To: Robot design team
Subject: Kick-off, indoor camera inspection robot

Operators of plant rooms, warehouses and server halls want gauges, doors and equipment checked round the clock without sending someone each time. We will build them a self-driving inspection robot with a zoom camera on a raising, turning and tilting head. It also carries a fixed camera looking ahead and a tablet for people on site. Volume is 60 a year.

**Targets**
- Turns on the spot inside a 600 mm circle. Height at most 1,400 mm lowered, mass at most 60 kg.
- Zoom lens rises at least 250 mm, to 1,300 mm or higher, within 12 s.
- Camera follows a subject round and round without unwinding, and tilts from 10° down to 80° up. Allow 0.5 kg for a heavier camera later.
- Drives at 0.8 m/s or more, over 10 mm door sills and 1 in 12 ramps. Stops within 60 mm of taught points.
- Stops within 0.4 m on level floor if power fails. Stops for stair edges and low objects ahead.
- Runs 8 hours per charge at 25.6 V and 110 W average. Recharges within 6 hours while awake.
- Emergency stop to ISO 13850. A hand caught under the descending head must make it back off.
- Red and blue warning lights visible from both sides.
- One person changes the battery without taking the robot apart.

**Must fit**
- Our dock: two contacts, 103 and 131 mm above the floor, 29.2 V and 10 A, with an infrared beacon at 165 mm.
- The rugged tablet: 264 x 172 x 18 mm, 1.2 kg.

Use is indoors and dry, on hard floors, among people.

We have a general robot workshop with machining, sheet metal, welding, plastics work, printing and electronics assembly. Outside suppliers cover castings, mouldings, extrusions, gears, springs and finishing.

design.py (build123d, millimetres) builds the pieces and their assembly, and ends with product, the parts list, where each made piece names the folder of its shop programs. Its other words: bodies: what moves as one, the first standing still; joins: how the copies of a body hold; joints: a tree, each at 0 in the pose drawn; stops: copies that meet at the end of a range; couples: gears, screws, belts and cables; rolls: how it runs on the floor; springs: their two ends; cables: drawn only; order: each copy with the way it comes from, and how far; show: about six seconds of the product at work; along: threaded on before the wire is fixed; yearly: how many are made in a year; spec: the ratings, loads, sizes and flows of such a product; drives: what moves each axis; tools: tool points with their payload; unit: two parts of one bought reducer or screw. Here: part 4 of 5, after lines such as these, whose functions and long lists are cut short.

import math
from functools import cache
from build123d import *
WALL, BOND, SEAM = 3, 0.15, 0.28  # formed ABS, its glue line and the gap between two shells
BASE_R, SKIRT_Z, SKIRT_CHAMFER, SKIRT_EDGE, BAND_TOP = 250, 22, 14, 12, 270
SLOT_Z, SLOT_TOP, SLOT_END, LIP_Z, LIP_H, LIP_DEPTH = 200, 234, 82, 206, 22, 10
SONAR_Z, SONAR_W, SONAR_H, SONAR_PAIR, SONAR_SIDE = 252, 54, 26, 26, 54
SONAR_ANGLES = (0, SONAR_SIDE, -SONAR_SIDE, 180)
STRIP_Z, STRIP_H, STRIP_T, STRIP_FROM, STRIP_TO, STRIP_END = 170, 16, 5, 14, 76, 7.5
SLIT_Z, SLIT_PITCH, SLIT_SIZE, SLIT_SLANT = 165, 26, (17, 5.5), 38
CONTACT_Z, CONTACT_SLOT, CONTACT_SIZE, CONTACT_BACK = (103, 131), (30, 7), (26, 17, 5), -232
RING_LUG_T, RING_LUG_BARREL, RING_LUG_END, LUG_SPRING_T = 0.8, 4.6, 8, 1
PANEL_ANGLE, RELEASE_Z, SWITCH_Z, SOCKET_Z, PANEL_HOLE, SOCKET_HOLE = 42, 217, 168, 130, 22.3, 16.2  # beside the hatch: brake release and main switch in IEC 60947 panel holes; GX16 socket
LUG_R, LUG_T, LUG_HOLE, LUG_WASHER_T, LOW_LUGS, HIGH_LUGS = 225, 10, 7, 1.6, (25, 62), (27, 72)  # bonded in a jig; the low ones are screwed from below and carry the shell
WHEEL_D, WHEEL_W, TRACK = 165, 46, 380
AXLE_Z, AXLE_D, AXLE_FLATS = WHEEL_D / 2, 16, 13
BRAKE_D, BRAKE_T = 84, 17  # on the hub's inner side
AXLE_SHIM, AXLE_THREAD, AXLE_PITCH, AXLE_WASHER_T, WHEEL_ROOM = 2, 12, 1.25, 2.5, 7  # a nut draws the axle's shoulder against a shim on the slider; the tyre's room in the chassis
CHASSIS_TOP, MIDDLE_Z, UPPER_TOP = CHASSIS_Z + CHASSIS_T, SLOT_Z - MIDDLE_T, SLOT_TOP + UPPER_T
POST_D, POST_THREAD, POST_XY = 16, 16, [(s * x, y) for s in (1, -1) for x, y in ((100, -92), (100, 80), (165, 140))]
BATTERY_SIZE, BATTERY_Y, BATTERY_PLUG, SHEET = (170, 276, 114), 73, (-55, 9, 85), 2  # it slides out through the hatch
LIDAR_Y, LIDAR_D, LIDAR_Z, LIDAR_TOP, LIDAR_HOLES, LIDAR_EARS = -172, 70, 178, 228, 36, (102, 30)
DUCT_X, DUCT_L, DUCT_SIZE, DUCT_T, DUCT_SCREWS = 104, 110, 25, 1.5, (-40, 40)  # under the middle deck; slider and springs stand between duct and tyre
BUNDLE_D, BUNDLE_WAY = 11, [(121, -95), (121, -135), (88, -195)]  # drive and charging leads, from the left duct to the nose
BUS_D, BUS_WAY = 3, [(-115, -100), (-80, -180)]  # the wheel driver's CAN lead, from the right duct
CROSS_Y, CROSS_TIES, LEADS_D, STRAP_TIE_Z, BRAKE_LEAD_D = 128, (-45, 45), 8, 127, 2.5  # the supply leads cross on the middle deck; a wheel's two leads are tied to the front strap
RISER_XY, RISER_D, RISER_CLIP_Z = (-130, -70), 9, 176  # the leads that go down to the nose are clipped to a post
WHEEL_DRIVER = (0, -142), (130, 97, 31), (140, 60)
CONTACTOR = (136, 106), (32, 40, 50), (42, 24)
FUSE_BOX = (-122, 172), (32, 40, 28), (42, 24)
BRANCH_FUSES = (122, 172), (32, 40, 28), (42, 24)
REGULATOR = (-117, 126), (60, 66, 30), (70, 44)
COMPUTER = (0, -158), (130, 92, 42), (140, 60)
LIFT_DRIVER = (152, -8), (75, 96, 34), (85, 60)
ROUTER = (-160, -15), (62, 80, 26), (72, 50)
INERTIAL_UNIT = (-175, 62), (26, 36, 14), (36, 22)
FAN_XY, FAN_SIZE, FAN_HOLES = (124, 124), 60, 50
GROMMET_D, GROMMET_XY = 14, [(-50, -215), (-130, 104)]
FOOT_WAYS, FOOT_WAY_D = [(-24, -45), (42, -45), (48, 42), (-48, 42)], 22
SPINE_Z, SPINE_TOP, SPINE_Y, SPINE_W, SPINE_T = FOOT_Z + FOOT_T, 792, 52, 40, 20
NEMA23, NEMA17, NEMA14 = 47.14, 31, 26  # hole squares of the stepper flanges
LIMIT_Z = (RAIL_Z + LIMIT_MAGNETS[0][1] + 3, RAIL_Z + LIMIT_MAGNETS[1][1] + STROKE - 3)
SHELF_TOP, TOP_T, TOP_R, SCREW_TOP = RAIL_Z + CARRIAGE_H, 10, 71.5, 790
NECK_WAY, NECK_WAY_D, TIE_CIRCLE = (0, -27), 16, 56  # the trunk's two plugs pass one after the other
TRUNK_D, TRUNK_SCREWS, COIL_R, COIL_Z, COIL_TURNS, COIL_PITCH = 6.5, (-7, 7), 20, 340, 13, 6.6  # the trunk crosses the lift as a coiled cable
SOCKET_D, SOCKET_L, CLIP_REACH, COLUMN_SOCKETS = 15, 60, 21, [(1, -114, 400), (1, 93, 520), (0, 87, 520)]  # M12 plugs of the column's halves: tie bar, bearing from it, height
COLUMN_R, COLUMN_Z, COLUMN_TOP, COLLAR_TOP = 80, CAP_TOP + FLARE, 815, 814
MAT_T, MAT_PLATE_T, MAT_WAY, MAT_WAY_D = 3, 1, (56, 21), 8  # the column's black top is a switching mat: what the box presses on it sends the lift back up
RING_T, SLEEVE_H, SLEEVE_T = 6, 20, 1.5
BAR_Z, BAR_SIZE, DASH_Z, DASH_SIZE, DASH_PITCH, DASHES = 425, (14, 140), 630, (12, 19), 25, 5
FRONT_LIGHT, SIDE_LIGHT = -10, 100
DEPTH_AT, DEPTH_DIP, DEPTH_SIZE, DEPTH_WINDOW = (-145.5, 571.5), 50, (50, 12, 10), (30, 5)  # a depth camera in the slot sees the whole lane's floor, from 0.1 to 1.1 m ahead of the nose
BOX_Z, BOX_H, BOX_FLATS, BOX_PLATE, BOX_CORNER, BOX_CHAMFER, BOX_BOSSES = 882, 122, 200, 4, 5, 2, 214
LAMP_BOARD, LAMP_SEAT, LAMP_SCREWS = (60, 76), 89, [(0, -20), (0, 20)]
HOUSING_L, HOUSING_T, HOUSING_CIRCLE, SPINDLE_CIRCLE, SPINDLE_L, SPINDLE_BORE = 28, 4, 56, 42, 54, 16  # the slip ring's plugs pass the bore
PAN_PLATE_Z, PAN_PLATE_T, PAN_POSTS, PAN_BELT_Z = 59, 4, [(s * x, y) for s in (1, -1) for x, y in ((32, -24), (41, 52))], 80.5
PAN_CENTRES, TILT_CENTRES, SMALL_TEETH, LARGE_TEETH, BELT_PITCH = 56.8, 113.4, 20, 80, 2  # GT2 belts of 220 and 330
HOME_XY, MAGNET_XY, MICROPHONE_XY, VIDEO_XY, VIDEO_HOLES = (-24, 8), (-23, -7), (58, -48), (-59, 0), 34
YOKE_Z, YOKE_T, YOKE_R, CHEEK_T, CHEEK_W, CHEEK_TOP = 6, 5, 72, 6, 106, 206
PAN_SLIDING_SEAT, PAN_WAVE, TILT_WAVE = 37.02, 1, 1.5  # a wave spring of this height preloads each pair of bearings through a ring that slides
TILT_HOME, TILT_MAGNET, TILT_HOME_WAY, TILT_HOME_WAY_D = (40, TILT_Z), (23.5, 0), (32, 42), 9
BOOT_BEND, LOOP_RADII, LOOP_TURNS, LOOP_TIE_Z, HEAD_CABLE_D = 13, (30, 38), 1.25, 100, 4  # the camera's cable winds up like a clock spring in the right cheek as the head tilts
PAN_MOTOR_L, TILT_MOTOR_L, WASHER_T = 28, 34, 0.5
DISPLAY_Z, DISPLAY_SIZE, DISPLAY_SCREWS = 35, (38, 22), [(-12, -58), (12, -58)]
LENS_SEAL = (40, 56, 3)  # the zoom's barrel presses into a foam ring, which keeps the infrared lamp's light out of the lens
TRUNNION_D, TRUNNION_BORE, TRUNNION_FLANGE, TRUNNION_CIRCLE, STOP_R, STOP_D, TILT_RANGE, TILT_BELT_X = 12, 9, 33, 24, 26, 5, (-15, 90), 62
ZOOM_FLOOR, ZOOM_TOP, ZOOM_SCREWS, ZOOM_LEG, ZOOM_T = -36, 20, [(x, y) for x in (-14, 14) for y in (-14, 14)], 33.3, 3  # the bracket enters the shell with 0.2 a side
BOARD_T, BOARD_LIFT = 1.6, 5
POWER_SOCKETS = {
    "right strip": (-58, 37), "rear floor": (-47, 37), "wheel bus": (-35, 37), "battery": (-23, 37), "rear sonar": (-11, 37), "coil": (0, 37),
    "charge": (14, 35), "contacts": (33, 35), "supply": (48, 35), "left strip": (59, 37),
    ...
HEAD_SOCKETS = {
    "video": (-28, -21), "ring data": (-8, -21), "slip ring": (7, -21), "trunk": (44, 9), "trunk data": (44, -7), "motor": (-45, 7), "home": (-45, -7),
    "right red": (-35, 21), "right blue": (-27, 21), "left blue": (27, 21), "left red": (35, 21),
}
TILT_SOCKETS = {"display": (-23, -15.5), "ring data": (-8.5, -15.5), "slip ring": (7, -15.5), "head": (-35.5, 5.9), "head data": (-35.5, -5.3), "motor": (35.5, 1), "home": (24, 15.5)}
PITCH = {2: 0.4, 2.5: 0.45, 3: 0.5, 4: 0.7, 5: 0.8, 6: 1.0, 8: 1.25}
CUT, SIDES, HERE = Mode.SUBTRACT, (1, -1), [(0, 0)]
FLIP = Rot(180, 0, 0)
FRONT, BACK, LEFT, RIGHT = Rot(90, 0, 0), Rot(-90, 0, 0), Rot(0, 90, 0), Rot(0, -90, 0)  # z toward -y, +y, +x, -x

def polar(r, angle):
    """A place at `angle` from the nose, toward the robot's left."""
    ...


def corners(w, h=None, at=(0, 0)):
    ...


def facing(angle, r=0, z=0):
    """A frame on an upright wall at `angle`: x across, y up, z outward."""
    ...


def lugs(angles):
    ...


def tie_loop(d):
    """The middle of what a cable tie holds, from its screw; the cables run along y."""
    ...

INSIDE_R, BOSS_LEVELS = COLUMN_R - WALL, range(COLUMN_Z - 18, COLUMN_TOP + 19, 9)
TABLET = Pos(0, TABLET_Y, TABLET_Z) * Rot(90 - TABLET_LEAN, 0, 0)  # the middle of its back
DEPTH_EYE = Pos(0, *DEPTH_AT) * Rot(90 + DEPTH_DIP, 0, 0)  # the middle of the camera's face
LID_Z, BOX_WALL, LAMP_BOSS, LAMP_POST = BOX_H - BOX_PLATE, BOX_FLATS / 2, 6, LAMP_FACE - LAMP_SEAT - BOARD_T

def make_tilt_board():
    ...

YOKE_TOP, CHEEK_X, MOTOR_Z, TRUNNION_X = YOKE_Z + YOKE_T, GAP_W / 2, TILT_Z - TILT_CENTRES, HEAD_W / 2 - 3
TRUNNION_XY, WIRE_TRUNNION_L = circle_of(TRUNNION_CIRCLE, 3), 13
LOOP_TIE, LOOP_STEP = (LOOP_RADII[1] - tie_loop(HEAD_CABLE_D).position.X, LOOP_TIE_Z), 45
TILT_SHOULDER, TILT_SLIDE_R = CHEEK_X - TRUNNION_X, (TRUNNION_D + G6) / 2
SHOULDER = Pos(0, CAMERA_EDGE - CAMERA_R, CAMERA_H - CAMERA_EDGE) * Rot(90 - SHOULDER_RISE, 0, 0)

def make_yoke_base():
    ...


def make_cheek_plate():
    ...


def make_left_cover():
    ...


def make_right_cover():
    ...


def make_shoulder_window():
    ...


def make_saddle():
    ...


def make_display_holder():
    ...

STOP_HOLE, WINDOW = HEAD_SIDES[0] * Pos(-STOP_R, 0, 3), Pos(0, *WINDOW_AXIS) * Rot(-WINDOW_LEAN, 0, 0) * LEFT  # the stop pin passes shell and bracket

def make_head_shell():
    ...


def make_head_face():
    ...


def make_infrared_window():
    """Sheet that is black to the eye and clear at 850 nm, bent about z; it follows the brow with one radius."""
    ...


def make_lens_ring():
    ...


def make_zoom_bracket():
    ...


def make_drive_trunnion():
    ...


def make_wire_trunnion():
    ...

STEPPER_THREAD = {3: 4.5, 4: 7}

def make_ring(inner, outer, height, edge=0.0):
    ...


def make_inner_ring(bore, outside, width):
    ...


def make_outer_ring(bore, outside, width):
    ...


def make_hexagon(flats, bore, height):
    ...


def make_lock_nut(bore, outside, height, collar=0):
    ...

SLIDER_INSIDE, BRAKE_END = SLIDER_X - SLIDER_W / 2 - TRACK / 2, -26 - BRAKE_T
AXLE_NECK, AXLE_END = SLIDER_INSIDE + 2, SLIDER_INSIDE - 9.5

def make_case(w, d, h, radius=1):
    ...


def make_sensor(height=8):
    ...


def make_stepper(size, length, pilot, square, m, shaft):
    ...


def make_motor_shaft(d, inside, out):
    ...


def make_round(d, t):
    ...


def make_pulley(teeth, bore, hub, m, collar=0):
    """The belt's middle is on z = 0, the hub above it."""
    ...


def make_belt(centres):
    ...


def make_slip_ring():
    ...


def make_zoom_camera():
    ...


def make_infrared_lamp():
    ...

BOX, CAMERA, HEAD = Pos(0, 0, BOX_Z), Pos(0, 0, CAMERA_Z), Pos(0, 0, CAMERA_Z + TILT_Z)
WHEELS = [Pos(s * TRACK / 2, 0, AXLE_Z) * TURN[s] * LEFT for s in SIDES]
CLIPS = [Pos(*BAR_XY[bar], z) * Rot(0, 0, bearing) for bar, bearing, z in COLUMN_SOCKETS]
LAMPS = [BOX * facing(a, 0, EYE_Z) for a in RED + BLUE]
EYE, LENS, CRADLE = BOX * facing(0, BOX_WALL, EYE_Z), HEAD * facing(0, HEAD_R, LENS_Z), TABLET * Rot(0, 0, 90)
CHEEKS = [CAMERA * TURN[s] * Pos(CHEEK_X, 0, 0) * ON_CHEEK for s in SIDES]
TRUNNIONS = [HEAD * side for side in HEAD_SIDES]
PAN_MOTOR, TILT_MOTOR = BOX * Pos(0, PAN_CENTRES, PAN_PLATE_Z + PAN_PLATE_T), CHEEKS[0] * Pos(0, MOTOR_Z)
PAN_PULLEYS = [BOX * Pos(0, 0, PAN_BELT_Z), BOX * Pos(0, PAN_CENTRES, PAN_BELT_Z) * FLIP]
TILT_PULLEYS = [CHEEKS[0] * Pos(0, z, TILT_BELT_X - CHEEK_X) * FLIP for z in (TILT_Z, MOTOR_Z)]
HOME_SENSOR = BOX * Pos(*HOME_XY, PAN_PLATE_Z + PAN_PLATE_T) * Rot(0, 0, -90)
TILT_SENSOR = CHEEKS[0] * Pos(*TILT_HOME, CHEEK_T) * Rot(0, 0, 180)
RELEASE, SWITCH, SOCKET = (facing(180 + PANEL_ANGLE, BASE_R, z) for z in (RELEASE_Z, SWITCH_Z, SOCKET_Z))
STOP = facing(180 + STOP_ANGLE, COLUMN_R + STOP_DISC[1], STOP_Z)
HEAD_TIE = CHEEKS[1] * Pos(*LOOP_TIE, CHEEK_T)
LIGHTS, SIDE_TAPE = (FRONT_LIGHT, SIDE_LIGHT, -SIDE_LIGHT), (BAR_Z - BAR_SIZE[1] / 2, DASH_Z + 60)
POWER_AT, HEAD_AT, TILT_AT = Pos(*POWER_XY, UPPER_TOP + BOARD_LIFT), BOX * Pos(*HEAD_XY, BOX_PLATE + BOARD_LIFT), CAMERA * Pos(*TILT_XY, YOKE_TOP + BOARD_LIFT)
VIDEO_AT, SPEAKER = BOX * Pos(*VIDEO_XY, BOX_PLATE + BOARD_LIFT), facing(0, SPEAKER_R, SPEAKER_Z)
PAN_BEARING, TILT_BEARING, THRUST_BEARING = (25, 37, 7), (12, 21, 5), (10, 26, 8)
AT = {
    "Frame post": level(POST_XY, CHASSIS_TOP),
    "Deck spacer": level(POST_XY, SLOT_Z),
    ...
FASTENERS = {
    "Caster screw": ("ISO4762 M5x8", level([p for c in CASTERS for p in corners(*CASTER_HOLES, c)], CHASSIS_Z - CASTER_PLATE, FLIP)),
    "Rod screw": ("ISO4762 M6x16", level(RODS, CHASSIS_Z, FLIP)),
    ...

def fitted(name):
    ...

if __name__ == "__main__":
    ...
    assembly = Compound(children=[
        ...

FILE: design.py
        BOX * Pos(*MICROPHONE_XY) * make_round(9.7, 7),  # Microphone-1
        *[place * make_hexagon(7, 4, LID_Z - PAN_PLATE_Z - PAN_PLATE_T) for place in AT["Pan standoff"]],  # Pan standoff
        PAN_MOTOR * Rot(0, 0, -90) * make_stepper(42, PAN_MOTOR_L, 22, NEMA17, 3, 5),  # Pan motor-1
        PAN_MOTOR * make_motor_shaft(5, 22, 24),  # Pan motor shaft-1
        PAN_PULLEYS[0] * make_pulley(LARGE_TEETH, 25, 40, 4, 2),  # Pan pulley-1
        *[place * make_pulley(SMALL_TEETH, 5, 16, 3) for place in AT["Motor pulley"]],  # Motor pulley
        PAN_PULLEYS[0] * make_belt(PAN_CENTRES),  # Pan belt-1
        BOX * Pos(0, 0, PAN_BELT_Z - 10.5) * make_lock_nut(24, 36, 6),  # Pan nut-1
        *[place * make_inner_ring(*PAN_BEARING) for place in AT["Pan inner ring"]],  # Pan inner ring
        *[place * make_outer_ring(*PAN_BEARING) for place in AT["Pan outer ring"]],  # Pan outer ring
        BOX * Pos(0, 0, PAN_PLATE_Z) * make_slip_ring(),  # Slip ring-1
        BOX * Pos(0, 0, PAN_PLATE_Z + 7.1) * make_round(7.9, 22),  # Slip ring rotor-1
        BOX * Pos(0, 0, PAN_PLATE_Z + 21) * make_ring(7.5, SPINDLE_BORE + 1, 7),  # Slip ring sleeve-1
        HOME_SENSOR * make_sensor(),  # Home sensor-1
        TILT_SENSOR * make_sensor(4),  # Tilt sensor-1
        CAMERA * Pos(0, 0, YOKE_Z) * make_yoke_base(),  # Yoke base-1
        *[place * make_cheek_plate() for place in AT["Cheek plate"]],  # Cheek plate
        CAMERA * make_left_cover(),  # Left cover-1
        CAMERA * make_right_cover(),  # Right cover-1
        *[place * make_shoulder_window() for place in AT["Shoulder window"]],  # Shoulder window
        CAMERA * make_saddle(),  # Saddle-1
        CAMERA * make_display_holder(),  # Display holder-1
        TILT_AT * make_tilt_board(),  # Tilt board-1
        HEAD * make_head_shell(),  # Head shell-1
        HEAD * make_head_face(),  # Head face-1
        HEAD * WINDOW * make_infrared_window(),  # Infrared window-1
        LENS * make_lens_ring(),  # Lens ring-1
        HEAD * make_zoom_bracket(),  # Zoom bracket-1
        TRUNNIONS[0] * make_drive_trunnion(),  # Drive trunnion-1
        TRUNNIONS[1] * make_wire_trunnion(),  # Wire trunnion-1
        TRUNNIONS[1] * Pos(0, 0, TILT_SHOULDER - TILT_WAVE) * make_ring(12.2, 14.8, TILT_WAVE),  # Tilt wave spring-1
        CAMERA * facing(0, 69, DISPLAY_Z) * make_case(30, 14, 4.5),  # Display-1
        TILT_MOTOR * Rot(0, 0, 90) * make_stepper(35, TILT_MOTOR_L, 22, NEMA14, 3, 5),  # Tilt motor-1
        TILT_MOTOR * make_motor_shaft(5, 22, 22),  # Tilt motor shaft-1
        TILT_PULLEYS[0] * make_pulley(LARGE_TEETH, TRUNNION_D, 24, 3),  # Tilt pulley-1
        TILT_PULLEYS[0] * make_belt(TILT_CENTRES),  # Tilt belt-1
        *[place * make_inner_ring(*TILT_BEARING) for place in AT["Tilt inner ring"]],  # Tilt inner ring
        *[place * make_outer_ring(*TILT_BEARING) for place in AT["Tilt outer ring"]],  # Tilt outer ring
        HEAD * make_zoom_camera(),  # Zoom camera-1
        HEAD * Pos(0, 0, ZOOM_TOP) * make_infrared_lamp(),  # Infrared lamp-1
        LENS * Pos(0, 0, -2.5) * make_round(46, 2),  # Lens glass-1
        LENS * Pos(0, 0, -4) * FLIP * make_ring(*LENS_SEAL),  # Lens seal-1
        *fitted("Caster screw"),  # Caster screw
        *fitted("Rod screw"),  # Rod screw
        *fitted("Rod top screw"),  # Rod top screw
        *fitted("Bush screw"),  # Bush screw
        *fitted("Clamp screw"),  # Clamp screw
        *fitted("Strap screw"),  # Strap screw
        *fitted("Post screw"),  # Post screw
        *fitted("Chassis unit screw"),  # Chassis unit screw
        *fitted("Axle washer"),  # Axle washer
        *fitted("Axle nut"),  # Axle nut
        *fitted("Contact washer"),  # Contact washer
        *fitted("Contact screw"),  # Contact screw
        *fitted("Terminal screw"),  # Terminal screw
        *fitted("Duct screw"),  # Duct screw
        *fitted("Deck tie screw"),  # Deck tie screw
        *fitted("Strap tie screw"),  # Strap tie screw
        *fitted("Slider tie screw"),  # Slider tie screw
        *fitted("Head tie screw"),  # Head tie screw
        *fitted("Block screw"),  # Block screw
        *fitted("Floor sensor screw"),  # Floor sensor screw
        *fitted("Lidar screw"),  # Lidar screw
        *fitted("Lidar bracket screw"),  # Lidar bracket screw
        *fitted("Screen screw"),  # Screen screw
        *fitted("Deck screw"),  # Deck screw
        *fitted("Mast post screw"),  # Mast post screw
        *fitted("Deck unit screw"),  # Deck unit screw
        *fitted("Fan screw"),  # Fan screw
        *fitted("Low lug screw"),  # Low lug screw
        *fitted("High lug screw"),  # High lug screw
        *fitted("Hatch insert"),  # Hatch insert
        *fitted("Hatch screw"),  # Hatch screw
        *fitted("Drop sensor screw"),  # Drop sensor screw
        *fitted("Foot screw"),  # Foot screw
        *fitted("Spine screw"),  # Spine screw
        *fitted("Lift motor screw"),  # Lift motor screw
        *fitted("Rail screw"),  # Rail screw
        *fitted("Buffer screw"),  # Buffer screw
        *fitted("Limit sensor screw"),  # Limit sensor screw
        *fitted("Carriage screw"),  # Carriage screw
        *fitted("Thrust block screw"),  # Thrust block screw
        *fitted("Thrust dowel"),  # Thrust dowel
        *fitted("Rail dowel"),  # Rail dowel
        *fitted("Limit magnet"),  # Limit magnet
        *fitted("Trunk clamp screw"),  # Trunk clamp screw
        *fitted("Thrust cover screw"),  # Thrust cover screw
        *fitted("Lead nut screw"),  # Lead nut screw
        *fitted("Tie rod"),  # Tie rod
        *fitted("Tie nut"),  # Tie nut
        *fitted("Top plate screw"),  # Top plate screw
        *fitted("Collar screw"),  # Collar screw
        *fitted("Cradle insert"),  # Cradle insert
        *fitted("Cradle screw"),  # Cradle screw
        *fitted("Cradle pad"),  # Cradle pad
        *fitted("Box insert"),  # Box insert
        *fitted("Floor screw"),  # Floor screw
        *fitted("Lid screw"),  # Lid screw
        *fitted("Lamp screw"),  # Lamp screw
        *fitted("Barrel screw"),  # Barrel screw
        *fitted("Housing screw"),  # Housing screw
        *fitted("Standoff screw"),  # Standoff screw
        *fitted("Pan plate screw"),  # Pan plate screw
        *fitted("Motor plate screw"),  # Motor plate screw
        *fitted("Pan motor screw"),  # Pan motor screw
        *fitted("Home magnet"),  # Home magnet
        *fitted("Slip ring screw"),  # Slip ring screw
        *fitted("Home sensor screw"),  # Home sensor screw
        *fitted("Tilt sensor screw"),  # Tilt sensor screw
        *fitted("Pan set screw"),  # Pan set screw
        *fitted("Tilt set screw"),  # Tilt set screw
        *fitted("Motor set screw"),  # Motor set screw
        *fitted("Spindle screw"),  # Spindle screw
        *fitted("Cheek screw"),  # Cheek screw
        *fitted("Display insert"),  # Display insert
        *fitted("Display screw"),  # Display screw
        *fitted("Saddle screw"),  # Saddle screw
        *fitted("Tilt motor washer"),  # Tilt motor washer
        *fitted("Tilt motor screw"),  # Tilt motor screw
        *fitted("Cover screw"),  # Cover screw
        *fitted("Trunnion screw"),  # Trunnion screw
        *fitted("Stop pin"),  # Stop pin
        *fitted("Zoom screw"),  # Zoom screw
        *fitted("Infrared screw"),  # Infrared screw
        *fitted("Face screw"),  # Face screw
        *fitted("Power board screw"),  # Power board screw
        *fitted("Box board screw"),  # Box board screw
        *fitted("Tilt board screw"),  # Tilt board screw
    ])

# ---------------------------------------------------------------- the product
ALU, BENDING_ALU, STEEL, STAINLESS = "aluminium 6061-T6", "aluminium 5052-H32", "mild steel S235", "stainless steel 304"
TURNING_STEEL, ACETAL = "free-cutting steel 11SMnPb30", "acetal (POM)"
WHITE, SILVER, GREY, BLACK, CYAN = "#ececec paint", "#cfcfcf paint", "#9c9c9c paint", "black plastic", "#48f5e0 plastic"
BRIGHT, BLACK_ANODISED = "aluminium", "black anodised"
HUB_MOTOR = "6.5 inch brushless hub motor 24 V 150 W with 4096-count encoder, tyre and spring-applied brake of 4 Nm, 24 V 8 W"
CASTER, LIDAR = "twin-wheel swivel caster 50 mm, 40 kg", "2D lidar 25 m, Ethernet, 12 V 3 W"
LIFT_MOTOR, LEAD_SCREW = "closed-loop stepper motor NEMA 23, 1 Nm, 24 V 3 A", "lead screw Tr16x4 with bronze flange nut, ends machined"
PAN_STEPPER, TILT_STEPPER = (f"stepper motor NEMA {size}, 0.18 Nm, phases of 0.9 A and 4 ohm, chopped from 12 V" for size in ("17 x 28", "14 x 34"))
SLIP_RING, RUGGED_TABLET = "capsule slip ring 12.5 mm, 12 ways 2 A", "rugged 10.1 inch tablet 12 V 15 W"


def made(folder, material, finish):
    return {"folder": folder, "material": material, "finish": finish}


def bought(name, finish, grams, *threads, **more):
    return {"bought": name, "finish": finish, "grams": grams, **({"threads": list(threads)} if threads else {}), **more}


def thread(d, start, end, male=False, pitch=None):
    return {"male": male, "d": d, "pitch": pitch or PITCH[d], "from": list(start), "to": list(end)}


def flange(square, m, depth=None):
    return [thread(m, (*p, 0), (*p, -(depth or STEPPER_THREAD[m]))) for p in corners(square)]


def places(name):
    return FASTENERS[name][1] if name in FASTENERS else AT.get(name, [None])


def every(*names):
    """All copies of each piece; a name with its number stands for itself."""
    return [c for n in names for c in ([n] if n[-1].isdigit() else [f"{n}-{k + 1}" for k in range(len(places(n)))])]


def share(k, parts, *names):
    """The k-th of `parts` equal shares of each piece's copies."""
    return [c for n in names for c in every(n)[k * len(places(n)) // parts:(k + 1) * len(places(n)) // parts]]


def join(kind, first, second):
    """Joins the copies of `first` to those of `second`, in equal shares."""
    a, b = every(*first) if isinstance(first, list) else every(first), every(*second) if isinstance(second, list) else every(second)
    return [[c, b[k * len(b) // len(a)], kind] for k, c in enumerate(a)]


def out_of(place):
    return [round(v, 5) for v in place.z_axis.direction]


def put(*names, way=(0, 0, 1), travel=60):
    return {"put": [c for n in names for c in ([n] if n[0] == "@" else every(n))], "from": list(way), "travel": travel}


def driven(*names, travel=40):
    """Steps that bring fasteners in along their own axes."""
    ways = {}
    for copy in every(*names):
        name, _, number = copy.rpartition("-")
        ways.setdefault((name, tuple(out_of(places(name)[int(number) - 1]))), []).append(copy)
    return [put(*copies, way=way, travel=travel) for (_, way), copies in ways.items()]


def group(name, first, *steps):
    return {"group": name, "steps": [{"put": every(*first) if isinstance(first, list) else every(first)}, *steps]}


def radial(angle, sign=1):
    return [round(sign * v, 5) for v in (*polar(1, angle), 0)]


UP, DOWN, FORE, AFT, PORT, STARBOARD = (0, 0, 1), (0, 0, -1), (0, -1, 0), (0, 1, 0), (1, 0, 0), (-1, 0, 0)
NAMES, OUTBOARD = ("left", "right"), (PORT, STARBOARD)
HUB_FIXED, HUB_TURNING = ("Hub stator", "Hub brake", "Hub winding", "Hub bearing"), ("Tyre", "Hub drum", "Hub magnets", "Hub cover", "Brake disc")
TABLET_PARTS = ("Tablet", "Tablet glass", "Tablet bumper", "Tablet keypad", "Tablet button", "Tablet lens rim")
FACE_ON = out_of(TABLET)
PANEL_NUT = bought("panel nut M22x1", "chrome", 6, thread(22, (0, 0, 0), (0, 0, 4), pitch=1))


def wheel_unit(k):
    """The axle's nut is drawn up before the clamp is tightened."""
    return [
        group(f"{NAMES[k]} slider", f"Wheel slider-{k + 1}", put(*share(k, 2, "Linear bush")), put(f"Slider tie-{k + 1}"), *driven(*share(k, 2, "Bush screw", "Slider tie screw")),
              group(f"{NAMES[k]} hub", share(k, 2, *HUB_FIXED, *HUB_TURNING), put(f"Axle shim-{k + 1}", way=OUTBOARD[1 - k])), put(f"@{NAMES[k]} hub", way=DOWN), put(f"Axle clamp-{k + 1}", way=DOWN),
              *driven(*share(k, 2, "Axle washer", "Axle nut", "Clamp screw"))),
        put(f"@{NAMES[k]} slider", travel=120),
    ]


def strap(k, *steps):
    return [group(f"strap {k}", f"Battery strap-{k}", put(f"Battery pad-{k}", way=DOWN), *steps), put(f"@strap {k}")]


def cover(k):
    name = ("Left cover", "Right cover")[k]
    return [group(name, name, put(f"Shoulder window-{k + 1}", way=out_of(AT["Shoulder window"][k] * SHOULDER), travel=15)), put(f"@{name}", way=OUTBOARD[k], travel=80)]


def base_shell(name, k, *steps):
    return [group(name, name, *[put(c, way=radial(a, -1), travel=20) for piece, angles in (("Low lug", LOW_LUGS), ("High lug", HIGH_LUGS)) for c, a in zip(share(k, 2, piece), lugs(angles)[4 * k:])], *steps)]


def sonar(k):
    return [put(f"{piece}-{k + 1}", way=radial(SONAR_ANGLES[k], -1), travel=25) for piece in ("Sonar window", "Sonar")]


def lamp(k):
    colour, n, way = "Red" if k < 2 else "Blue", k % 2 + 1, out_of(LAMPS[k])
    return [put(f"{colour} lamp board-{n}", way=way, travel=25), group(f"lamp {k + 1}", f"{colour} bezel-{n}", put(f"{colour} optic-{n}", way=[-v for v in way], travel=15)),
            put(f"@lamp {k + 1}", way=way, travel=20), *driven(*share(k, 4, "Lamp screw"), travel=25)]


def column_half(k, *steps):
    """It comes in from the side, and drops with its sleeve into the cap."""
    name, y = ("Column front", "Column rear")[k], (-1, 1)[k]
    inside = put(f"Column sleeve-{k + 1}", f"Column ring-{k + 1}", way=(0, -y, 0), travel=90)
    return [group(name, name, inside, *steps), {"put": [f"@{name}"], "path": [[0, 0, SLEEVE_H / 2 + 2], [0, 100 * y, SLEEVE_H / 2 + 2]]}]


def bearing(joint, k, way):
    return put(f"{joint} inner ring-{k}", f"{joint} outer ring-{k}", way=way, travel=30)


ORDER = [
    {"put": ["Chassis plate-1"]},
    put("Droop buffer"), *wheel_unit(0), *wheel_unit(1), put("Spring rod", travel=130), *driven("Rod screw"), put("Bump buffer"), put("Spring"), put("Spring cap"),
    put("Chassis grommet"), put("Floor sensor", way=DOWN), *driven("Floor sensor screw"),
    *strap(1, *driven("Strap tie", "Strap tie screw")), *strap(2), put("Battery stop-1"), *driven("Strap screw"),
    put("Wheel driver", "Contactor", "Fuse box", "Branch fuses"), *driven("Chassis unit screw"),
    group("contacts", "Contact block", put("Charging contact", way=FORE), *driven("Contact washer", "Contact screw"), *driven("Ring lug", "Lug spring washer", "Terminal screw", travel=15), put("Dock receiver")),
    put("@contacts"), *driven("Block screw"), put("Frame post"), *driven("Post screw"), put("Riser clip"),
    *[put(*share(k, 4, "Caster plate", "Caster fork", "Caster wheel"), way=DOWN) for k in range(4)], *driven("Caster screw"),
    group("middle deck", "Middle deck", group("lidar", "Lidar bracket", put("Lidar", "Lidar window"), *driven("Lidar screw")), put("@lidar", way=DOWN), *driven("Lidar bracket screw"),
          put("Bay trim", "Riser trim"), put("Slot screen-1", "Slot screen-2"), *driven(*every("Screen screw")[:4]),
          *driven("Duct", "Duct screw", "Duct cover", "Bundle tie", "Bus tie", "Deck tie screw")),  # the lower bay's loom is laid in and tied on the bench; the brakes' leads plug into it
    put("@middle deck"), *driven("Rod top screw"), put("Deck spacer"),
    group("upper deck", "Upper deck", put("Rear way trim", "Side way trim", "Front way trim"), put("Slot screen-3", way=DOWN), *driven(*every("Screen screw")[4:]), put("Mast post"), *driven("Mast post screw")),
    put("@upper deck"), *driven("Deck screw", travel=60),
    put("Computer", "Lift driver", "Router", "Regulator", "Inertial unit", "Fan", "Drop sensor", "Power board spacer"), *driven("Deck unit screw", "Fan screw", "Drop sensor screw"),
    put("Power board"), *driven("Power board screw"),
    group("mast", "Spine",
          *driven("Rail dowel"), put("Rail", way=FORE), *driven("Rail screw"), put("Rail block-2", way=DOWN, travel=100), put("Rail block-1", way=DOWN),
          put("End buffer", way=FORE), *driven("Buffer screw"), put("Limit sensor", way=PORT), *driven("Limit sensor screw"),
          group("carriage", "Carriage", *driven("Limit magnet")), put("@carriage", way=FORE), *driven("Carriage screw"),
          group("screw", "Thrust block", bearing("Thrust", 1, UP), bearing("Thrust", 2, UP), put("Thrust cover"), *driven("Thrust cover screw"),
                put("Lead screw", "Screw collar", "Lead nut"), put("Thrust nut", way=DOWN), put("Coupling", way=DOWN)),
          put("@screw", way=DOWN, travel=490), *driven("Thrust dowel", "Thrust block screw"),
          put("Neck foot", travel=330), *driven("Lead nut screw"), put("Foot grommet"), put("Trunk clamp", way=FORE), *driven("Trunk clamp screw"),
          group("foot", "Mast foot", put("Mast grommet"), put("Lift motor", "Lift motor shaft", way=DOWN), *driven("Lift motor screw")),
          put("@foot", way=DOWN), put("Tie bar"), *driven("Spine screw"), put("Trunk clip", "Cable clip-1", travel=490), put("Column plug-1"), put("Cable clip-2", "Cable clip-3", travel=290), put("Column plug-2", "Column plug-3"),
          put("Tie rod"), put("Neck tube", travel=430), put("Top plate", travel=110), *driven("Top plate screw")),
    put("@mast", travel=100), *driven("Foot screw"),
    # the shells go on while the deck is open: their sonars and light strips are plugged in from above, switch and socket through the hatch
    *base_shell("Rear shell", 1, *sonar(3), put("Hatch ledge", way=FORE, travel=20), *driven("Hatch insert"),
                put("Brake release", "Main switch", "Charge socket", way=out_of(SWITCH)), put("Release nut", "Switch nut", "Socket nut", way=out_of(SWITCH * FLIP))),
    put("@Rear shell", way=AFT, travel=260),
    *base_shell("Front shell", 0, *sonar(0), *sonar(1), *sonar(2), put("Nose grille", way=FORE, travel=30), put("Speaker", way=AFT, travel=30),
                *[put(f"{piece}-{k + 1}", way=radial(s * (STRIP_FROM + STRIP_TO) / 2, out), travel=20) for k, s in enumerate(SIDES) for piece, out in (("Light strip", 1), ("Base LED tape", -1))]),
    put("@Front shell", way=FORE, travel=260), *driven("Lug washer", "Low lug screw", "Lug sleeve", "High lug screw"),
    put("Side trim-1", way=PORT), put("Side trim-2", way=STARBOARD),
    group("cap", "Cap", put("Cap foot", way=DOWN)), put("@cap", travel=640),
    # each half of the column is plugged in at the tie bars, above the cap, while it stands 100 off
    *column_half(0, put("Light bar-1", way=radial(FRONT_LIGHT, -1), travel=20), put("Front LED tape", way=radial(FRONT_LIGHT, -1), travel=20), put("Seam strip", way=AFT, travel=30),
                 group("depth eye", "Depth holder", put("Depth camera", way=out_of(DEPTH_EYE * FLIP), travel=20)), put("@depth eye", way=AFT, travel=40),
                 group("seat", "Cradle seat", *driven("Cradle insert"), put("Tablet dock", way=FACE_ON)), put("@seat", way=FACE_ON)),
    *column_half(1, *[put(*names, way=radial(a, -1), travel=20) for k, a in enumerate(LIGHTS[1:]) for names in ((f"Light bar-{k + 2}", f"Dash light-{k + 1}"), (f"Side LED tape-{k + 1}",))],
                 put("Stop disc", way=out_of(STOP), travel=30), put("Stop button", way=out_of(STOP)), put("Stop nut", way=out_of(STOP * FLIP), travel=30)),
    put("Collar", travel=110), put("Collar sleeve"), group("mat", "Mat plate", put("Safety mat")), put("@mat", travel=110), *driven("Collar screw"),
    group("cradle", "Cradle", put("Cradle loop", way=out_of(TABLET * FRONT)), *driven("Tablet peg", travel=10), put(*every("Cradle pad")[:4], way=FACE_ON), put(*every("Cradle pad")[4:], way=out_of(TABLET * BACK), travel=20)),
    put("@cradle", way=FACE_ON), *driven("Cradle screw"), put(*TABLET_PARTS, way=out_of(TABLET * BACK), travel=30),
    put("Neck head"), put("Box floor"), put("Tie nut", "Head grommet"), put("Microphone", "Box board spacer"), put("Head board", "Video module"), *driven("Box board screw"),
    group("box", "Box shell", *driven("Box insert"), put("Fixed camera", way=AFT, travel=45), put("Lens barrel", way=FORE), *driven("Barrel screw"), put("Barrel glass", way=FORE), *[step for k in range(4) for step in lamp(k)]),
    put("@box"), *driven("Floor screw"),
    group("pan drive", "Box lid", put("Pan housing", way=DOWN), *driven("Housing screw"), bearing("Pan", 1, UP), put("Pan standoff", way=DOWN), *driven("Standoff screw"),
          group("camera", "Head shell",
                group("zoom", "Zoom bracket", put("Zoom camera"), *driven("Zoom screw"), put("Infrared lamp"), *driven("Infrared screw")), put("@zoom", way=FORE, travel=100),
                put("Drive trunnion", way=PORT), put("Wire trunnion", way=STARBOARD), *driven("Trunnion screw", "Stop pin"), put("Tilt wave spring", way=STARBOARD),
                group("face", "Head face", put("Infrared window", "Lens ring", way=FORE), put("Lens glass", way=FORE), put("Lens seal", way=AFT)), put("@face", way=FORE), *driven("Face screw"),
                *[step for k in (0, 1) for step in (group(f"{NAMES[k]} cheek", f"Cheek plate-{k + 1}", bearing("Tilt", k + 1, OUTBOARD[1 - k])), put(f"@{NAMES[k]} cheek", way=OUTBOARD[k]))],
                *driven("Trunnion boot"), put("Head tie", way=STARBOARD), *driven("Head tie screw"), put("Saddle", way=DOWN), *driven("Saddle screw"), put("Tilt motor", "Tilt motor shaft", way=STARBOARD, travel=30),
                put("Tilt pulley", "Motor pulley-2", way=PORT), *driven("Tilt set screw", "Motor set screw-2"), {"put": ["Tilt belt-1"], "in_place": "wound"}, *driven("Tilt motor washer", "Tilt motor screw"),
                put("Home magnet-2", way=AFT), put("Tilt sensor", way=AFT), *driven("Tilt sensor screw"), put("Cheek grommet", way=PORT, travel=15),
                group("yoke base", "Yoke base", put("Tilt board spacer"), put("Tilt board"), *driven("Tilt board screw"),
                      group("display", "Display holder", *driven("Display insert"), put("Display", way=FORE)), put("@display"), *driven("Display screw")),
                put("@yoke base", way=DOWN), *driven("Cheek screw"), put("Spindle", way=DOWN), *driven("Spindle screw")),
          put("@camera"), put("Pan spacer", "Pan wave spring", way=DOWN), bearing("Pan", 2, DOWN), put("Pan pulley", way=DOWN), put("Home magnet-1", way=DOWN), put("Pan nut", way=DOWN), *driven("Pan set screw"),
          put("Slip ring sleeve", way=DOWN), group("pan plate", "Pan plate", put("Home sensor"), *driven("Home sensor screw")), put("@pan plate", way=DOWN), *driven("Pan plate screw"),
          group("pan motor", "Motor plate", put("Pan motor", "Pan motor shaft", way=DOWN), *driven("Pan motor screw"), put("Motor pulley-1"), *driven("Motor set screw-1")),
          put("@pan motor", way=AFT), {"put": ["Pan belt-1"], "in_place": "wound"}, *driven("Motor plate screw"),
          put("Slip ring", "Slip ring rotor", way=DOWN), *driven("Slip ring screw"), put("Spindle grommet", travel=15), *cover(0), *cover(1), *driven("Cover screw")),
    put("@pan drive", travel=110), *driven("Lid screw"),
    put("Battery", way=AFT, travel=320), put("Battery stop-2", way=AFT, travel=70), {"put": every("Thumb screw"), "path": [[0, 0, 12], [0, 70, 12]]},
    put("Hatch", way=AFT), *driven("Hatch screw"),
]


# ---------------------------------------------------------------- wiring, all
PLUG_H, REAR_WAY, DUCT_Z = 6, 213, MIDDLE_Z - DUCT_SIZE / 2


def cable(d, colour, body, *way, bend=3.5):
    """A cable from corner to corner with bends of up to `bend` d; a name among the corners is the body that carries the rest."""
    corners_, bodies = [], []
    for item in way:
        if isinstance(item, str):
            body = item
        else:
            corners_.append(Vector(item))
            bodies.append(body)
    legs = [b - a for a, b in zip(corners_, corners_[1:])]
    ways = [leg.normalized() for leg in legs]
    half = [0, *(math.radians(a.get_angle(b)) / 2 for a, b in zip(ways, ways[1:])), 0]
    fits = [min(bend * d, (leg.length - 0.5) / max(1e-6, math.tan(a) + math.tan(b))) for leg, a, b in zip(legs, half, half[1:])]
    points = [(bodies[0], corners_[0], ways[0])]
    for k, (a, b) in enumerate(zip(ways, ways[1:]), 1):
        r, at = min(fits[k - 1:k + 1]), corners_[k]
        middle = at + (b - a).normalized() * r * (1 / math.cos(half[k]) - 1) if half[k] > 0.01 else at
        arc = [(at - a * r * math.tan(half[k]), a), (middle, (a + b).normalized()), (at + b * r * math.tan(half[k]), b)]
        points += [(bodies[k], *p) for p in (arc if half[k] > 0.03 else arc[1:2])]
    points.append((bodies[-1], corners_[-1], ways[-1]))
    return {"d": d, "finish": f"{colour} rubber", "through": [[name, [round(v, 2) for v in p], [round(v, 3) for v in w]] for name, p, w in points]}


def pair(colour, body, *way):
    """Two cores of 1.3 side by side: the feed, and the return in black."""
    return [cable(1.3, finish, body, *[Vector(p) + Vector(0.6, 0.5, 0.5) * s for p in way]) for s, finish in zip(SIDES, (colour, "black"))]


def on(frame, *points):
    return [(frame * Pos(*p)).position for p in points]


def plug(frame, at, rise, across=0):
    """From a board's socket straight up."""
    return on(frame, (at[0] + across, at[1], BOARD_T + PLUG_H), (at[0] + across, at[1], rise))


def power(name, z, across=0):
    return plug(POWER_AT, POWER_SOCKETS[name], z - POWER_AT.position.Z, across)


def down_the_back(name, level_z, bay, z, across=0):
    """From the power board through the rear way, along between the decks, and down beside the battery."""
    top = power(name, 272, across)
    x = max(-66, min(66, top[1].X))
    return [*top, (x, REAR_WAY, 272), (x, REAR_WAY, level_z), (*bay, level_z), (*bay, z)]


def past_the_wheel(s, across, up):
    """From the rear, round a frame post and through a duct."""
    return [(s * (DUCT_X + x + across), y, DUCT_Z + up) for x, y in ((17, 88), (3, DUCT_L / 2), (3, -DUCT_L / 2))]


def tied(way, d, across=0, up=0):
    """Through the ties under the middle deck."""
    return [(x + across, y - across / 2, MIDDLE_Z - tie_loop(d).position.Z + up) for x, y in way]

def crossing(up):
    """Through the ties on the middle deck, from right to left."""
    return [(1.3 * x, CROSS_Y, SLOT_Z + tie_loop(BUNDLE_D).position.Z + up) for x in CROSS_TIES]


def riser(x, y, *heights):
    return [(RISER_XY[0] + x, RISER_XY[1] + y, z) for z in heights]


def at_strap(k, up, *along):
    """In line with the tie that holds a wheel's leads on the frame; from there to the slider they flex."""
    x, y, z = (AT["Strap tie"][k] * tie_loop(LEADS_D)).position
    return [(x, y + by, z + up) for by in along]


def brake_lead(k, level_z, bay):
    s, over_slider = SIDES[k], (AT["Slider tie"][k] * tie_loop(BRAKE_LEAD_D)).position.Z
    x, z = s * (TRACK / 2 + BRAKE_END + 5), DUCT_Z + 7
    return cable(BRAKE_LEAD_D, "grey", "frame", *down_the_back(f"{NAMES[k]} brake", level_z, bay, z), *past_the_wheel(s, -3, 7)[:2], (s * (DUCT_X - 7), -68, z), *at_strap(k, 2.5, -28, 14),
                 f"{NAMES[k]} slider", (s * DUCT_X, 0, over_slider), (x, 0, over_slider), (x, 0, AXLE_Z + BRAKE_D / 2))


def port(unit, floor, side, x, out):
    """The approach to a unit's front (-1) or rear (1) row of sockets."""
    (ux, uy), (_, d, h), _ = unit
    return [(ux + x, uy + side * (d / 2 + 3 + reach), floor + h / 2 + 1) for reach in (out, 0)]


def over(points, z):
    """An approach that is entered from height z."""
    return [(*tuple(points[0])[:2], z), *points]


def stud(unit, x, y, z):
    (ux, uy), (_, _, h), _ = unit
    return [(ux + x, uy + y, z), (ux + x, uy + y, CHASSIS_TOP + h)]


def to_sonar(angle, z):
    return over([(*polar(BASE_R - r, angle), SONAR_Z) for r in (32, 19)], z)


def to_lamp(k, name):
    inside = on(LAMPS[k], (0, 0, LAMP_SEAT - 18), (0, 0, LAMP_SEAT - PLUG_H))
    side, z = math.copysign(1, inside[0].X), 27 if k < 2 else 31
    return pair("red" if k < 2 else "blue", "lift", *plug(HEAD_AT, HEAD_SOCKETS[name], z - 10), *on(BOX, (side * 55, 62, z)), *over(inside, BOX_Z + z))


def to_video(x, y, rise):
    return on(VIDEO_AT, (x, y, rise), (x, y, 10))


def to_tape(angle, top):
    return [(*polar(INSIDE_R - 4.5, angle), z) for z in (top + 25, top)]


def column_plug(k, end, reach, across=0):
    """The approach to the lower (-1) or upper (1) end of a column plug."""
    return on(CLIPS[k], *[(CLIP_REACH, across, end * (SOCKET_L / 2 + r)) for r in (reach, 0)])


def coil():
    """The trunk's turns round the third tie bar, from the frame to the lift."""
    square = [(x * COIL_R, NECK_WAY[1] + (y - 1) * COIL_R) for x, y in ((-1, -1), (1, -1), (1, 1), (-1, 1))]
    turns = [(*square[k % 4], COIL_Z + k * COIL_PITCH / 4) for k in range(4 * COIL_TURNS - 1)]
    return [*turns[:2 * COIL_TURNS], "lift", *turns[2 * COIL_TURNS:]]


def tilt_loop():
    """From the tie on the right cheek, in a flat spiral, to the boot in the trunnion. Tilting up winds it tighter, from a mean radius of 34 to 28."""
    count, boot = round(360 * LOOP_TURNS / LOOP_STEP), AT["Trunnion boot"][0]
    sink = TRUNNION_X + WIRE_TRUNNION_L + BOOT_BEND + (HEAD_TIE * tie_loop(HEAD_CABLE_D)).position.X
    radius = lambda k: (LOOP_RADII[0] + (LOOP_RADII[1] - LOOP_RADII[0]) * k / count) / math.cos(math.radians(LOOP_STEP / 2))
    turns = [(boot * Rot(0, 0, -k * LOOP_STEP) * Pos(0, radius(k), BOOT_BEND - sink * k / count)).position for k in range(count, -1, -1)]
    return [*on(HEAD_TIE * tie_loop(HEAD_CABLE_D), (0, -18)), *turns[:count // 2], "head", *turns[count // 2:], *on(boot, (0, 0, BOOT_BEND))]


BATTERY_MOUTH = Vector(BATTERY_PLUG[0], BATTERY_Y + BATTERY_SIZE[1] / 2 + BATTERY_PLUG[1], CHASSIS_TOP + BATTERY_PLUG[2])
CABLES = [
    cable(4.5, "red", "frame", BATTERY_MOUTH, BATTERY_MOUTH - Vector(44, 0, 0), *stud(FUSE_BOX, 10, 12, 130)),  # 1 battery plus to the fuse box
    cable(7, "red", "frame", *stud(FUSE_BOX, -7, 10, 130)[::-1], *on(SWITCH, (0, -11, -33))),  # 2 fuse box to main switch
    cable(7, "red", "frame", *on(SWITCH, (0, 0, -40), (0, 0, -72)), (*polar(BASE_R - 72, 180 + PANEL_ANGLE), 214), *crossing(-2), *stud(CONTACTOR, -8, 10, 213)),  # 3 main switch to contactor
    cable(7, "red", "frame", *stud(CONTACTOR, 8, -10, 168)[::-1], *past_the_wheel(1, 0, -2)[1:], *tied(BUNDLE_WAY, BUNDLE_D, 0, -1.8), *over(port(WHEEL_DRIVER, CHASSIS_TOP, -1, 48, 23), 140)),  # 4 contactor to wheel driver
    *[cable(5, "black", f"{NAMES[k]} slider", *on(WHEELS[k], (0, 0, AXLE_END), (0, 0, AXLE_END - 16)), "frame", *at_strap(k, -1.4, 40, -33.5), *over(port(WHEEL_DRIVER, CHASSIS_TOP, 1, s * 52, 17), 135))
      for k, s in enumerate(SIDES)],  # 5, 6 hub motors: phases and encoder
    cable(4, "red", "frame", *stud(BRANCH_FUSES, -8, -10, 228)[::-1], *over(port(LIFT_DRIVER, UPPER_TOP, 1, -17, 31), 228)),  # 7 branch fuse to lift driver
    cable(5, "black", "frame", (33.5, 0, 245), (50, 0, 245), (80, 40, 250), (88, 66, 257), *port(LIFT_DRIVER, UPPER_TOP, 1, -28, 23)),  # 8 lift motor: phases and encoder
    cable(4, "red", "frame", *stud(BRANCH_FUSES, -8, 8, 211)[::-1], *crossing(3.5)[::-1], *over(port(REGULATOR, UPPER_TOP, -1, -18, 17), 218)),  # 9 branch fuse to regulator
    cable(4, "red", "frame", *over(port(REGULATOR, UPPER_TOP, 1, -15, 15), 286)[::-1], (-90, 150, 286), *power("supply", 286)[::-1]),  # 10 regulator to power board
    cable(2.5, "grey", "frame", *down_the_back("coil", 227, (126, 170), 178), *over(port(CONTACTOR, CHASSIS_TOP, 1, -8, 11), 178)),  # 11 contactor coil
    *[cable(3, colour, "frame", *down_the_back("contacts", 222, (118 + across, 136 + across), DUCT_Z + 3, across), *past_the_wheel(1, 0.8 * across, 3), *tied(BUNDLE_WAY, BUNDLE_D, 0.8 * across, 3.2),
            (58, -188 - across, 176), *over(on(lug, (0, RING_LUG_END + 17, RING_LUG_BARREL / 2), (0, RING_LUG_END, RING_LUG_BARREL / 2)), 156 - across))
      for colour, across, lug in zip(("black", "red"), (2.5, -2.5), AT["Ring lug"])],  # 12, 13 charging contacts, crimped in their lugs
    cable(4.5, "red", "frame", *down_the_back("charge", 212, (-114, 162), 150), *stud(FUSE_BOX, 8, -10, 150)[1:]),  # 14 charge relay to fuse box
    cable(4, "red", "frame", *on(SOCKET, (0, 0, -18), (0, 0, -70)), *port(FUSE_BOX, CHASSIS_TOP, -1, 2, 15)),  # 15 charge socket to fuse box
    cable(BUS_D, "grey", "frame", *down_the_back("wheel bus", 219, (-124, 118), DUCT_Z), *past_the_wheel(-1, 0, 0), *tied(BUS_WAY, BUS_D), *over(port(WHEEL_DRIVER, CHASSIS_TOP, -1, -45, 12), 140)),  # 16 CAN to wheel driver
    cable(3, "grey", "frame", *power("lift", 282), *over(port(LIFT_DRIVER, UPPER_TOP, 1, 18, 14), 282)),  # 17 step, direction, enable and alarm of the lift driver
    *[cable(3, "grey", "frame", *power("limits", 276, across), (68 + across, 74, 276), (FOOT_WAYS[2][0] + 2 * across, 45, 276), (FOOT_WAYS[2][0] + 2 * across, 45, z), (SPINE_W / 2 + 8, 45, z))
      for across, z in zip((-2, 2), LIMIT_Z)],  # 18, 19 limit sensors
    cable(5, "black", "frame", *power("computer", 284), (100, 84, 284), (104, -90, 284), *port(COMPUTER, UPPER_TOP, 1, 45, 19)),  # 20 computer: 24 V and CAN
    cable(4, "blue", "frame", *port(COMPUTER, UPPER_TOP, 1, -40, 17)[::-1], *port(ROUTER, UPPER_TOP, -1, -10, 34)),  # 21 computer to router
    cable(3, "black", "frame", *port(COMPUTER, UPPER_TOP, 1, -55, 11)[::-1], (-104, -98, 278), *over(port(INERTIAL_UNIT, UPPER_TOP, 1, 0, 12), 278)),  # 22 inertial unit
    cable(3, "black", "frame", *power("router", 276), *over(port(ROUTER, UPPER_TOP, 1, 14, 12), 276)),  # 23 router supply
    cable(3, "blue", "frame", *power("network", 281), *over(port(ROUTER, UPPER_TOP, 1, 23, 12), 281)),  # 24 router to the trunk's Ethernet pairs
    cable(3, "blue", "frame", (-3, LIDAR_Y, LIDAR_Z), (-3, LIDAR_Y, 152), (-130, -128, 152), *over(port(ROUTER, UPPER_TOP, -1, 27, 12), 152)),  # 25 lidar to router
    cable(3, "black", "frame", *power("lidar", 274), (-106, 70, 274), *riser(3, 0, 268, 146), (-112, -124, 146), (3, LIDAR_Y, 146), (3, LIDAR_Y, LIDAR_Z)),  # 26 lidar supply
    cable(2.5, "grey", "frame", *power("dock", 279), (-102, 68, 279), *riser(0, 0, 274, 140), (-100, -150, 140), (-25, -208, SLIT_Z), (-25, CONTACT_BACK + 3, SLIT_Z)),  # 27 docking receiver
    cable(2.5, "grey", "frame", *power("front floor", 264), (-78, 70, 264), (-112, -10, 262), *riser(0, 3, 262, 132), (-120, -130, 126), (*GROMMET_XY[0], 120), (*GROMMET_XY[0], 58), (-4, -200, 66)),  # 28 front floor sensor
    cable(2.5, "grey", "frame", *down_the_back("rear floor", 223, (-132, 110), 150), (*GROMMET_XY[1], 120), (*GROMMET_XY[1], 58), (-50, 100, 62), (-30, 200, 64), (-4, 200, 66)),  # 29 rear floor sensor
    cable(2.5, "grey", "frame", *power("front sonar", 294), (112, 100, 294), (112, -110, 294), *to_sonar(0, 292)),  # 30 front sonar
    *[cable(2.5, "grey", "frame", *power(f"{side} sonar", 290), (s * 140, 80, 290), *to_sonar(s * SONAR_SIDE, 288)) for side, s in zip(NAMES, SIDES)],  # 31, 32 side sonars
    cable(2.5, "grey", "frame", *power("rear sonar", 282), *to_sonar(180, 282)),  # 33 rear sonar
    *pair("red", "frame", *power("fan", 268), (85, FAN_XY[1], 268), (85, FAN_XY[1], 247), (FAN_XY[0] - FAN_SIZE / 2, FAN_XY[1], 247)),  # 34, 35 fan
    *[cable(2.5, "white", "frame", *power(f"{side} strip", 296), (s * 80, 150, 296), (s * 205, 55, 284), *[(*polar(BASE_R - 5, s * 86), z) for z in (258, STRIP_Z)], (*polar(BASE_R - 6.5, s * 74), STRIP_Z))
      for side, s in zip(NAMES, SIDES)],  # 36, 37 base light strips, taped to the front shell
    cable(4, "black", "frame", *power("front column", 278), (37, 32, 278), (44, -42, 268), (44, -42, 325), *column_plug(0, -1, 15)),  # 38 to the front half's plug: light and tablet
    cable(3, "black", "frame", *power("left column", 264), (24, 62, 264), (44, 38, 264), (44, 38, 330), *column_plug(1, -1, 40)),  # 39 to the rear half's left plug: light
    cable(4, "black", "frame", *power("right column", 268), (-22, 62, 268), (*FOOT_WAYS[3], 268), (*FOOT_WAYS[3], 330), *column_plug(2, -1, 40)),  # 40 to its right plug: light and stop button
    *pair("grey", "frame", *over(port(COMPUTER, UPPER_TOP, 1, -28, 8), 285)[::-1], *riser(0, -3, 285, 162), (-90, -190, 170), *on(SPEAKER, (-24, 0, -22), (-24, 0, -10))),  # 41, 42 speaker
    cable(2.5, "white", "frame", *column_plug(0, 1, 190, 4)[::-1], (45, -85, 620), (-12, -88, 548), *to_tape(FRONT_LIGHT, BAR_Z + BAR_SIZE[1] / 2)),  # 43 front column light
    cable(3, "black", "frame", *column_plug(0, 1, 305)[::-1], (40, -75, 735), *on(TABLET, (0, 0, -40), (0, 0, -14))),  # 44 tablet dock
    cable(3, "grey", "frame", *port(COMPUTER, UPPER_TOP, 1, 15, 20)[::-1], (40, -49, 261), (40, -49, 325), *column_plug(0, -1, 15, -4)),  # 45 USB to the front half's plug
    cable(3, "grey", "frame", *column_plug(0, 1, 175, -4)[::-1], *on(DEPTH_EYE, (0, 0, -35), (0, 0, -DEPTH_SIZE[2]))),  # 46 depth camera
    *[cable(2.5, "white", "frame", *column_plug(k, 1, 210, 3)[::-1], (s * 56, 32, 760), *to_tape(s * SIDE_LIGHT, SIDE_TAPE[1])) for k, s in zip((1, 2), SIDES)],  # 47, 48 side column lights
    cable(3, "grey", "frame", *column_plug(2, 1, 140, -3)[::-1], (-52, 36, 690), (-52, 36, 620), (-35, 52, 620), *on(STOP, (0, -40, -22), (0, -11, -22))),  # 49 stop button
    cable(2.5, "grey", "frame", *power("mat", 261), (30, 60, 261), (51, 38, 261), (51, 38, 730), (*MAT_WAY, 775), (*MAT_WAY, COLLAR_TOP)),  # 50 switching mat, with a plug under the top plate
    cable(TRUNK_D, "black", "frame", *power("trunk", 281), (-48, 30, 274), (-66, -40, 264), (*FOOT_WAYS[0], 264), (*FOOT_WAYS[0], COIL_Z - 17), *coil(), (*NECK_WAY, SHELF_TOP - 24), (*NECK_WAY, BOX_Z + 46),
          *plug(HEAD_AT, HEAD_SOCKETS["trunk"], 36)[::-1]),  # 51 trunk, a coiled cord clamped at both ends; all its turns open alike, and each end parts into a supply and a data plug
    *[core for k, name in enumerate(("left red", "right red", "left blue", "right blue")) for core in to_lamp(k, name)],  # 52 to 59 warning lamps
    # the next three lie in loops of 220 or more, so that the lid stands beside the box while they are plugged in
    cable(3, "black", "lift", *plug(HEAD_AT, HEAD_SOCKETS["motor"], 29), *on(BOX, (-54, -45, 38), (-30, -45, 45)), *on(PAN_MOTOR, *[(-x, 0, -0.62 * PAN_MOTOR_L) for x in (40, 26)])),  # 60 pan motor
    cable(2, "grey", "lift", *plug(HEAD_AT, HEAD_SOCKETS["home"], 21), *on(BOX, (-40, -55, 30), (-22, -55, 51), (-54, -40, 51), (-54, -5, 51), (-54, -5, 67), (HOME_XY[0] - 4, -5, 67))),  # 61 pan home sensor
    cable(4, "grey", "lift", *plug(HEAD_AT, HEAD_SOCKETS["slip ring"], 21), *on(BOX, (14, 5, 29), (46, -20, 29), (46, -62, 30), (17, -62, 30), (17, -22, 30), (0, 0, 34), (0, 0, PAN_PLATE_Z - 2.4))),  # 62 to the slip ring
    cable(4, "blue", "lift", *plug(HEAD_AT, HEAD_SOCKETS["video"], 26), *to_video(-4, 6, 26)),  # 63 video module
    cable(3, "blue", "lift", *on(EYE, (-15, -16, -WALL - 30), (-15, -16, -50)), *to_video(6, -6, 36)),  # 64 fixed camera
    *pair("grey", "lift", *on(BOX, (*MICROPHONE_XY, 7), (*MICROPHONE_XY, 22)), *to_video(-7, -6, 17)),  # 65, 66 microphone
    cable(4, "grey", "yoke", *on(BOX, (0, 0, PAN_PLATE_Z + 29.1)), *on(CAMERA, (0, -0.7, 41)), *plug(TILT_AT, TILT_SOCKETS["slip ring"], 25)[::-1]),  # 67 from the slip ring
    cable(3, "black", "yoke", *plug(TILT_AT, TILT_SOCKETS["motor"], MOTOR_Z - YOKE_TOP - BOARD_LIFT), *on(TILT_MOTOR, (22.5, 0, -0.62 * TILT_MOTOR_L))),  # 68 tilt motor
    cable(2, "grey", "yoke", *plug(TILT_AT, TILT_SOCKETS["home"], TILT_HOME_WAY[1] - YOKE_TOP - BOARD_LIFT), *on(CHEEKS[0], (*TILT_HOME_WAY, -10), (*TILT_HOME_WAY, 13), (30, 110, 10)), *on(TILT_SENSOR, (10, 4, 2))),  # 69 tilt home sensor
    cable(2.5, "grey", "yoke", *plug(TILT_AT, TILT_SOCKETS["display"], 30), *on(CAMERA, (-10, -15, 47), (0, -40, DISPLAY_Z), (0, -69, DISPLAY_Z))),  # 70 display
    cable(HEAD_CABLE_D, "blue", "yoke", *plug(TILT_AT, TILT_SOCKETS["head"], 22), *on(CAMERA, (-30, 0, MOTOR_Z), (-65, 0, MOTOR_Z)), *tilt_loop(), *on(HEAD, (-25, 0, 0)), bend=10),  # 71 zoom camera; the boot grips it, so nothing moves at its plug
    *pair("red", "head", *on(HEAD, (0, -20, ZOOM_TOP), (0, -20, 35), (0, -52, 35))),  # 72, 73 infrared lamp
    cable(2, "green", "frame", *power("supply", 262, 4), (*POST_XY[1], 262), (*POST_XY[1], UPPER_TOP + 6)),  # 74 ground to the frame, a ring lug under a deck screw
    cable(7, "red", "frame", *stud(CONTACTOR, 8, 12, 152)[::-1], *stud(BRANCH_FUSES, 8, 2, 152)),  # 75 both sides of the contactor to the branch fuses
    brake_lead(0, 217, (109, 146)), brake_lead(1, 227.5, (-112, 116)),  # 76, 77 wheel brakes
    *[cable(2.5, "grey", "frame", *power(f"{side} drop", 299), (s * 108, 80, 299), (s * 106, -122, 288), *on(sensor, (0, 11, 47), (0, 11, 13))) for side, s, sensor in zip(NAMES, SIDES, AT["Drop sensor"])],  # 78, 79 drop sensors
    cable(3, "grey", "frame", *down_the_back("battery", 207, (-112, 181), 185)[:-1], (-112, 181, 169), BATTERY_MOUTH + Vector(-37, 0, 9), BATTERY_MOUTH + Vector(0, 0, 9)),  # 80 the battery's gauge: current, charge and temperature
    cable(4.5, "black", "frame", BATTERY_MOUTH - Vector(0, 0, 9), BATTERY_MOUTH - Vector(37, 0, 9), *stud(FUSE_BOX, 13, 1, 120)),  # 81 battery minus to the fuse box's return bar
    cable(3.5, "grey", "frame", *down_the_back("release", 223, (-112, 168), 223)[:-1], *on(RELEASE, (0, 5, -52), (0, 5, -34))),  # 82 brake release: stop loop and brakes
    cable(3, "red", "frame", *on(RELEASE, (-7, -4, -34), (-7, -4, -47)), *stud(FUSE_BOX, -6, -10, 150)),  # 83 its supply from the fuse box
]

product = {
    "name": "Indoor camera inspection robot",
    "yearly": 60,
    "pieces": {
        "Front shell": made("front_shell", "ABS", WHITE),
        "Rear shell": made("rear_shell", "ABS", WHITE),
        "Cap": made("cap", "ABS", "#a9a9ac paint"),
        "Hatch": made("hatch", "ABS", WHITE),
        "Hatch ledge": made("hatch_ledge", "ABS", "white plastic"),
        "Low lug": made("shell_lug", "ABS", "white plastic"),
        "High lug": made("shell_lug", "ABS", "white plastic"),
        "Cap foot": made("cap_foot", "ABS", "white plastic"),
        "Side trim": made("side_trim", "PA12", GREY),
        "Sonar window": made("sonar_window", "PA12", GREY),
        "Light strip": made("light_strip", "acrylic", CYAN),
        "Nose grille": made("nose_grille", "PA12", "#b4b4b4 paint"),
        "Contact block": made("contact_block", "PA12", BLACK),
        "Charging contact": made("charging_contact", "brass C260", "black nickel"),
        "Ring lug": bought("tinned copper ring lug, M4, 2.5 mm2", "zinc steel", 1, material="copper"),
        "Lug spring washer": bought("conical spring washer DIN 6796, 4.3x9x1, 1.3 free", "blackened steel", 0.4),
        "Chassis plate": made("chassis_plate", STEEL, "dark grey paint"),
        "Middle deck": made("middle_deck", ALU, "#8a8a8a paint"),
        "Upper deck": made("upper_deck", ALU, BRIGHT),
        "Frame post": made("frame_post", ALU, BRIGHT),
        "Deck spacer": made("deck_spacer", ALU, BRIGHT),
        "Slot screen": made("slot_screen", BENDING_ALU, "#707070 paint"),
        "Battery stop": made("battery_stop", STEEL, "zinc steel"),
        "Battery strap": made("battery_strap", STEEL, "zinc steel"),
        "Lidar bracket": made("lidar_bracket", BENDING_ALU, BRIGHT),
        "Wheel slider": made("wheel_slider", ALU, BRIGHT),
        "Axle clamp": made("axle_clamp", ALU, BRIGHT),
        "Spring": made("spring", "spring steel", "blackened steel"),
        "Spring cap": made("spring_cap", ALU, BRIGHT),
        "Power board": made("power_board", "FR4", "green plastic"),
        "Spring rod": bought("hardened and ground guide shaft 12x122, M6 in both ends", "chrome", 102, *[thread(6, (0, 0, z), (0, 0, z + 14)) for z in (0, MIDDLE_Z - CHASSIS_TOP - 14)]),
        "Linear bush": bought("flanged linear ball bushing LMH12L", "steel", 105),
        "Droop buffer": bought("rubber buffer ring 11.7x22x5", "black rubber", 2, material="rubber"),
        "Bump buffer": bought("rubber buffer ring 11.7x17x5", "black rubber", 1, material="rubber"),
        "Lug washer": bought("heavy washer DIN 7349, 4.3x12x1.6", "zinc steel", 1.2),
        "Lug sleeve": bought("steel spacer 4.3x6x12", "zinc steel", 1.3),
        "Hub stator": bought(HUB_MOTOR, "steel", 1130, thread(AXLE_THREAD, (0, 0, AXLE_NECK), (0, 0, AXLE_END), True, AXLE_PITCH)),
        "Axle shim": bought("shim ring DIN 988, 16x22x2", "steel", 3),
        "Hub brake": bought(HUB_MOTOR, "black paint", 480),
        "Brake disc": bought(HUB_MOTOR, "steel", 70),
        "Hub winding": bought(HUB_MOTOR, "copper", 120),
        "Hub bearing": bought(HUB_MOTOR, "steel", 40),
        "Hub drum": bought(HUB_MOTOR, BRIGHT, 470),
        "Hub magnets": bought(HUB_MOTOR, "steel", 330),
        "Hub cover": bought(HUB_MOTOR, BRIGHT, 160),
        "Tyre": bought(HUB_MOTOR, "black rubber", 470),
        "Caster plate": bought(CASTER, "zinc steel", 100),
        "Caster fork": bought(CASTER, "zinc steel", 110),
        "Caster wheel": bought(CASTER, "#303030 plastic", 85),
        "Battery": bought("LiFePO4 battery pack 25.6 V 40 Ah with protection board, thermistor and RS-485 gauge", "#2a4f8f plastic", 9300),
        "Battery pad": bought("self-adhesive foam strip 40x150x6", "black rubber", 5, material="foam"),
        "Thumb screw": bought("knurled thumb screw DIN 464 M5x8", "zinc steel", 15, thread(5, (0, 0, 0), (0, 0, -8), True)),
        "Wheel driver": bought("dual hub servo driver 24 V 2 x 15 A, 30 A peak, CAN", "black paint", 480),
        "Contactor": bought("two-pole DC contactor 50 A, coil 24 V 3 W", BLACK, 160),
        "Fuse box": bought("blade fuse box 32 V with 30 A, 15 A, 7.5 A and 2 A fuses", BLACK, 70),
        "Branch fuses": bought("blade fuse box 32 V with 10 A and 7.5 A fuses", BLACK, 40),
        "Computer": bought("fanless robot computer with CAN and audio amplifier 24 V 25 W", "dark grey paint", 950),
        "Lift driver": bought("closed-loop stepper driver 24 V 5 A", "black paint", 290),
        "Router": bought("Wi-Fi router with 5 Ethernet ports 24 V 4 W", "#35507a paint", 240),
        "Regulator": bought("buck-boost regulator, 18 to 36 V in, 24 V 8 A out", BRIGHT, 210),
        "Inertial unit": bought("inertial unit 5 V 0.3 W", "#b03020 paint", 35),
        "Fan": bought("fan 60x15 24 V 2 W", BLACK, 35),
        "Lidar": bought(LIDAR, "#7c7c7c plastic", 220, *[thread(3, (*p, 0), (*p, 6)) for p in corners(LIDAR_HOLES)]),
        "Lidar window": bought(LIDAR, BLACK, 2),
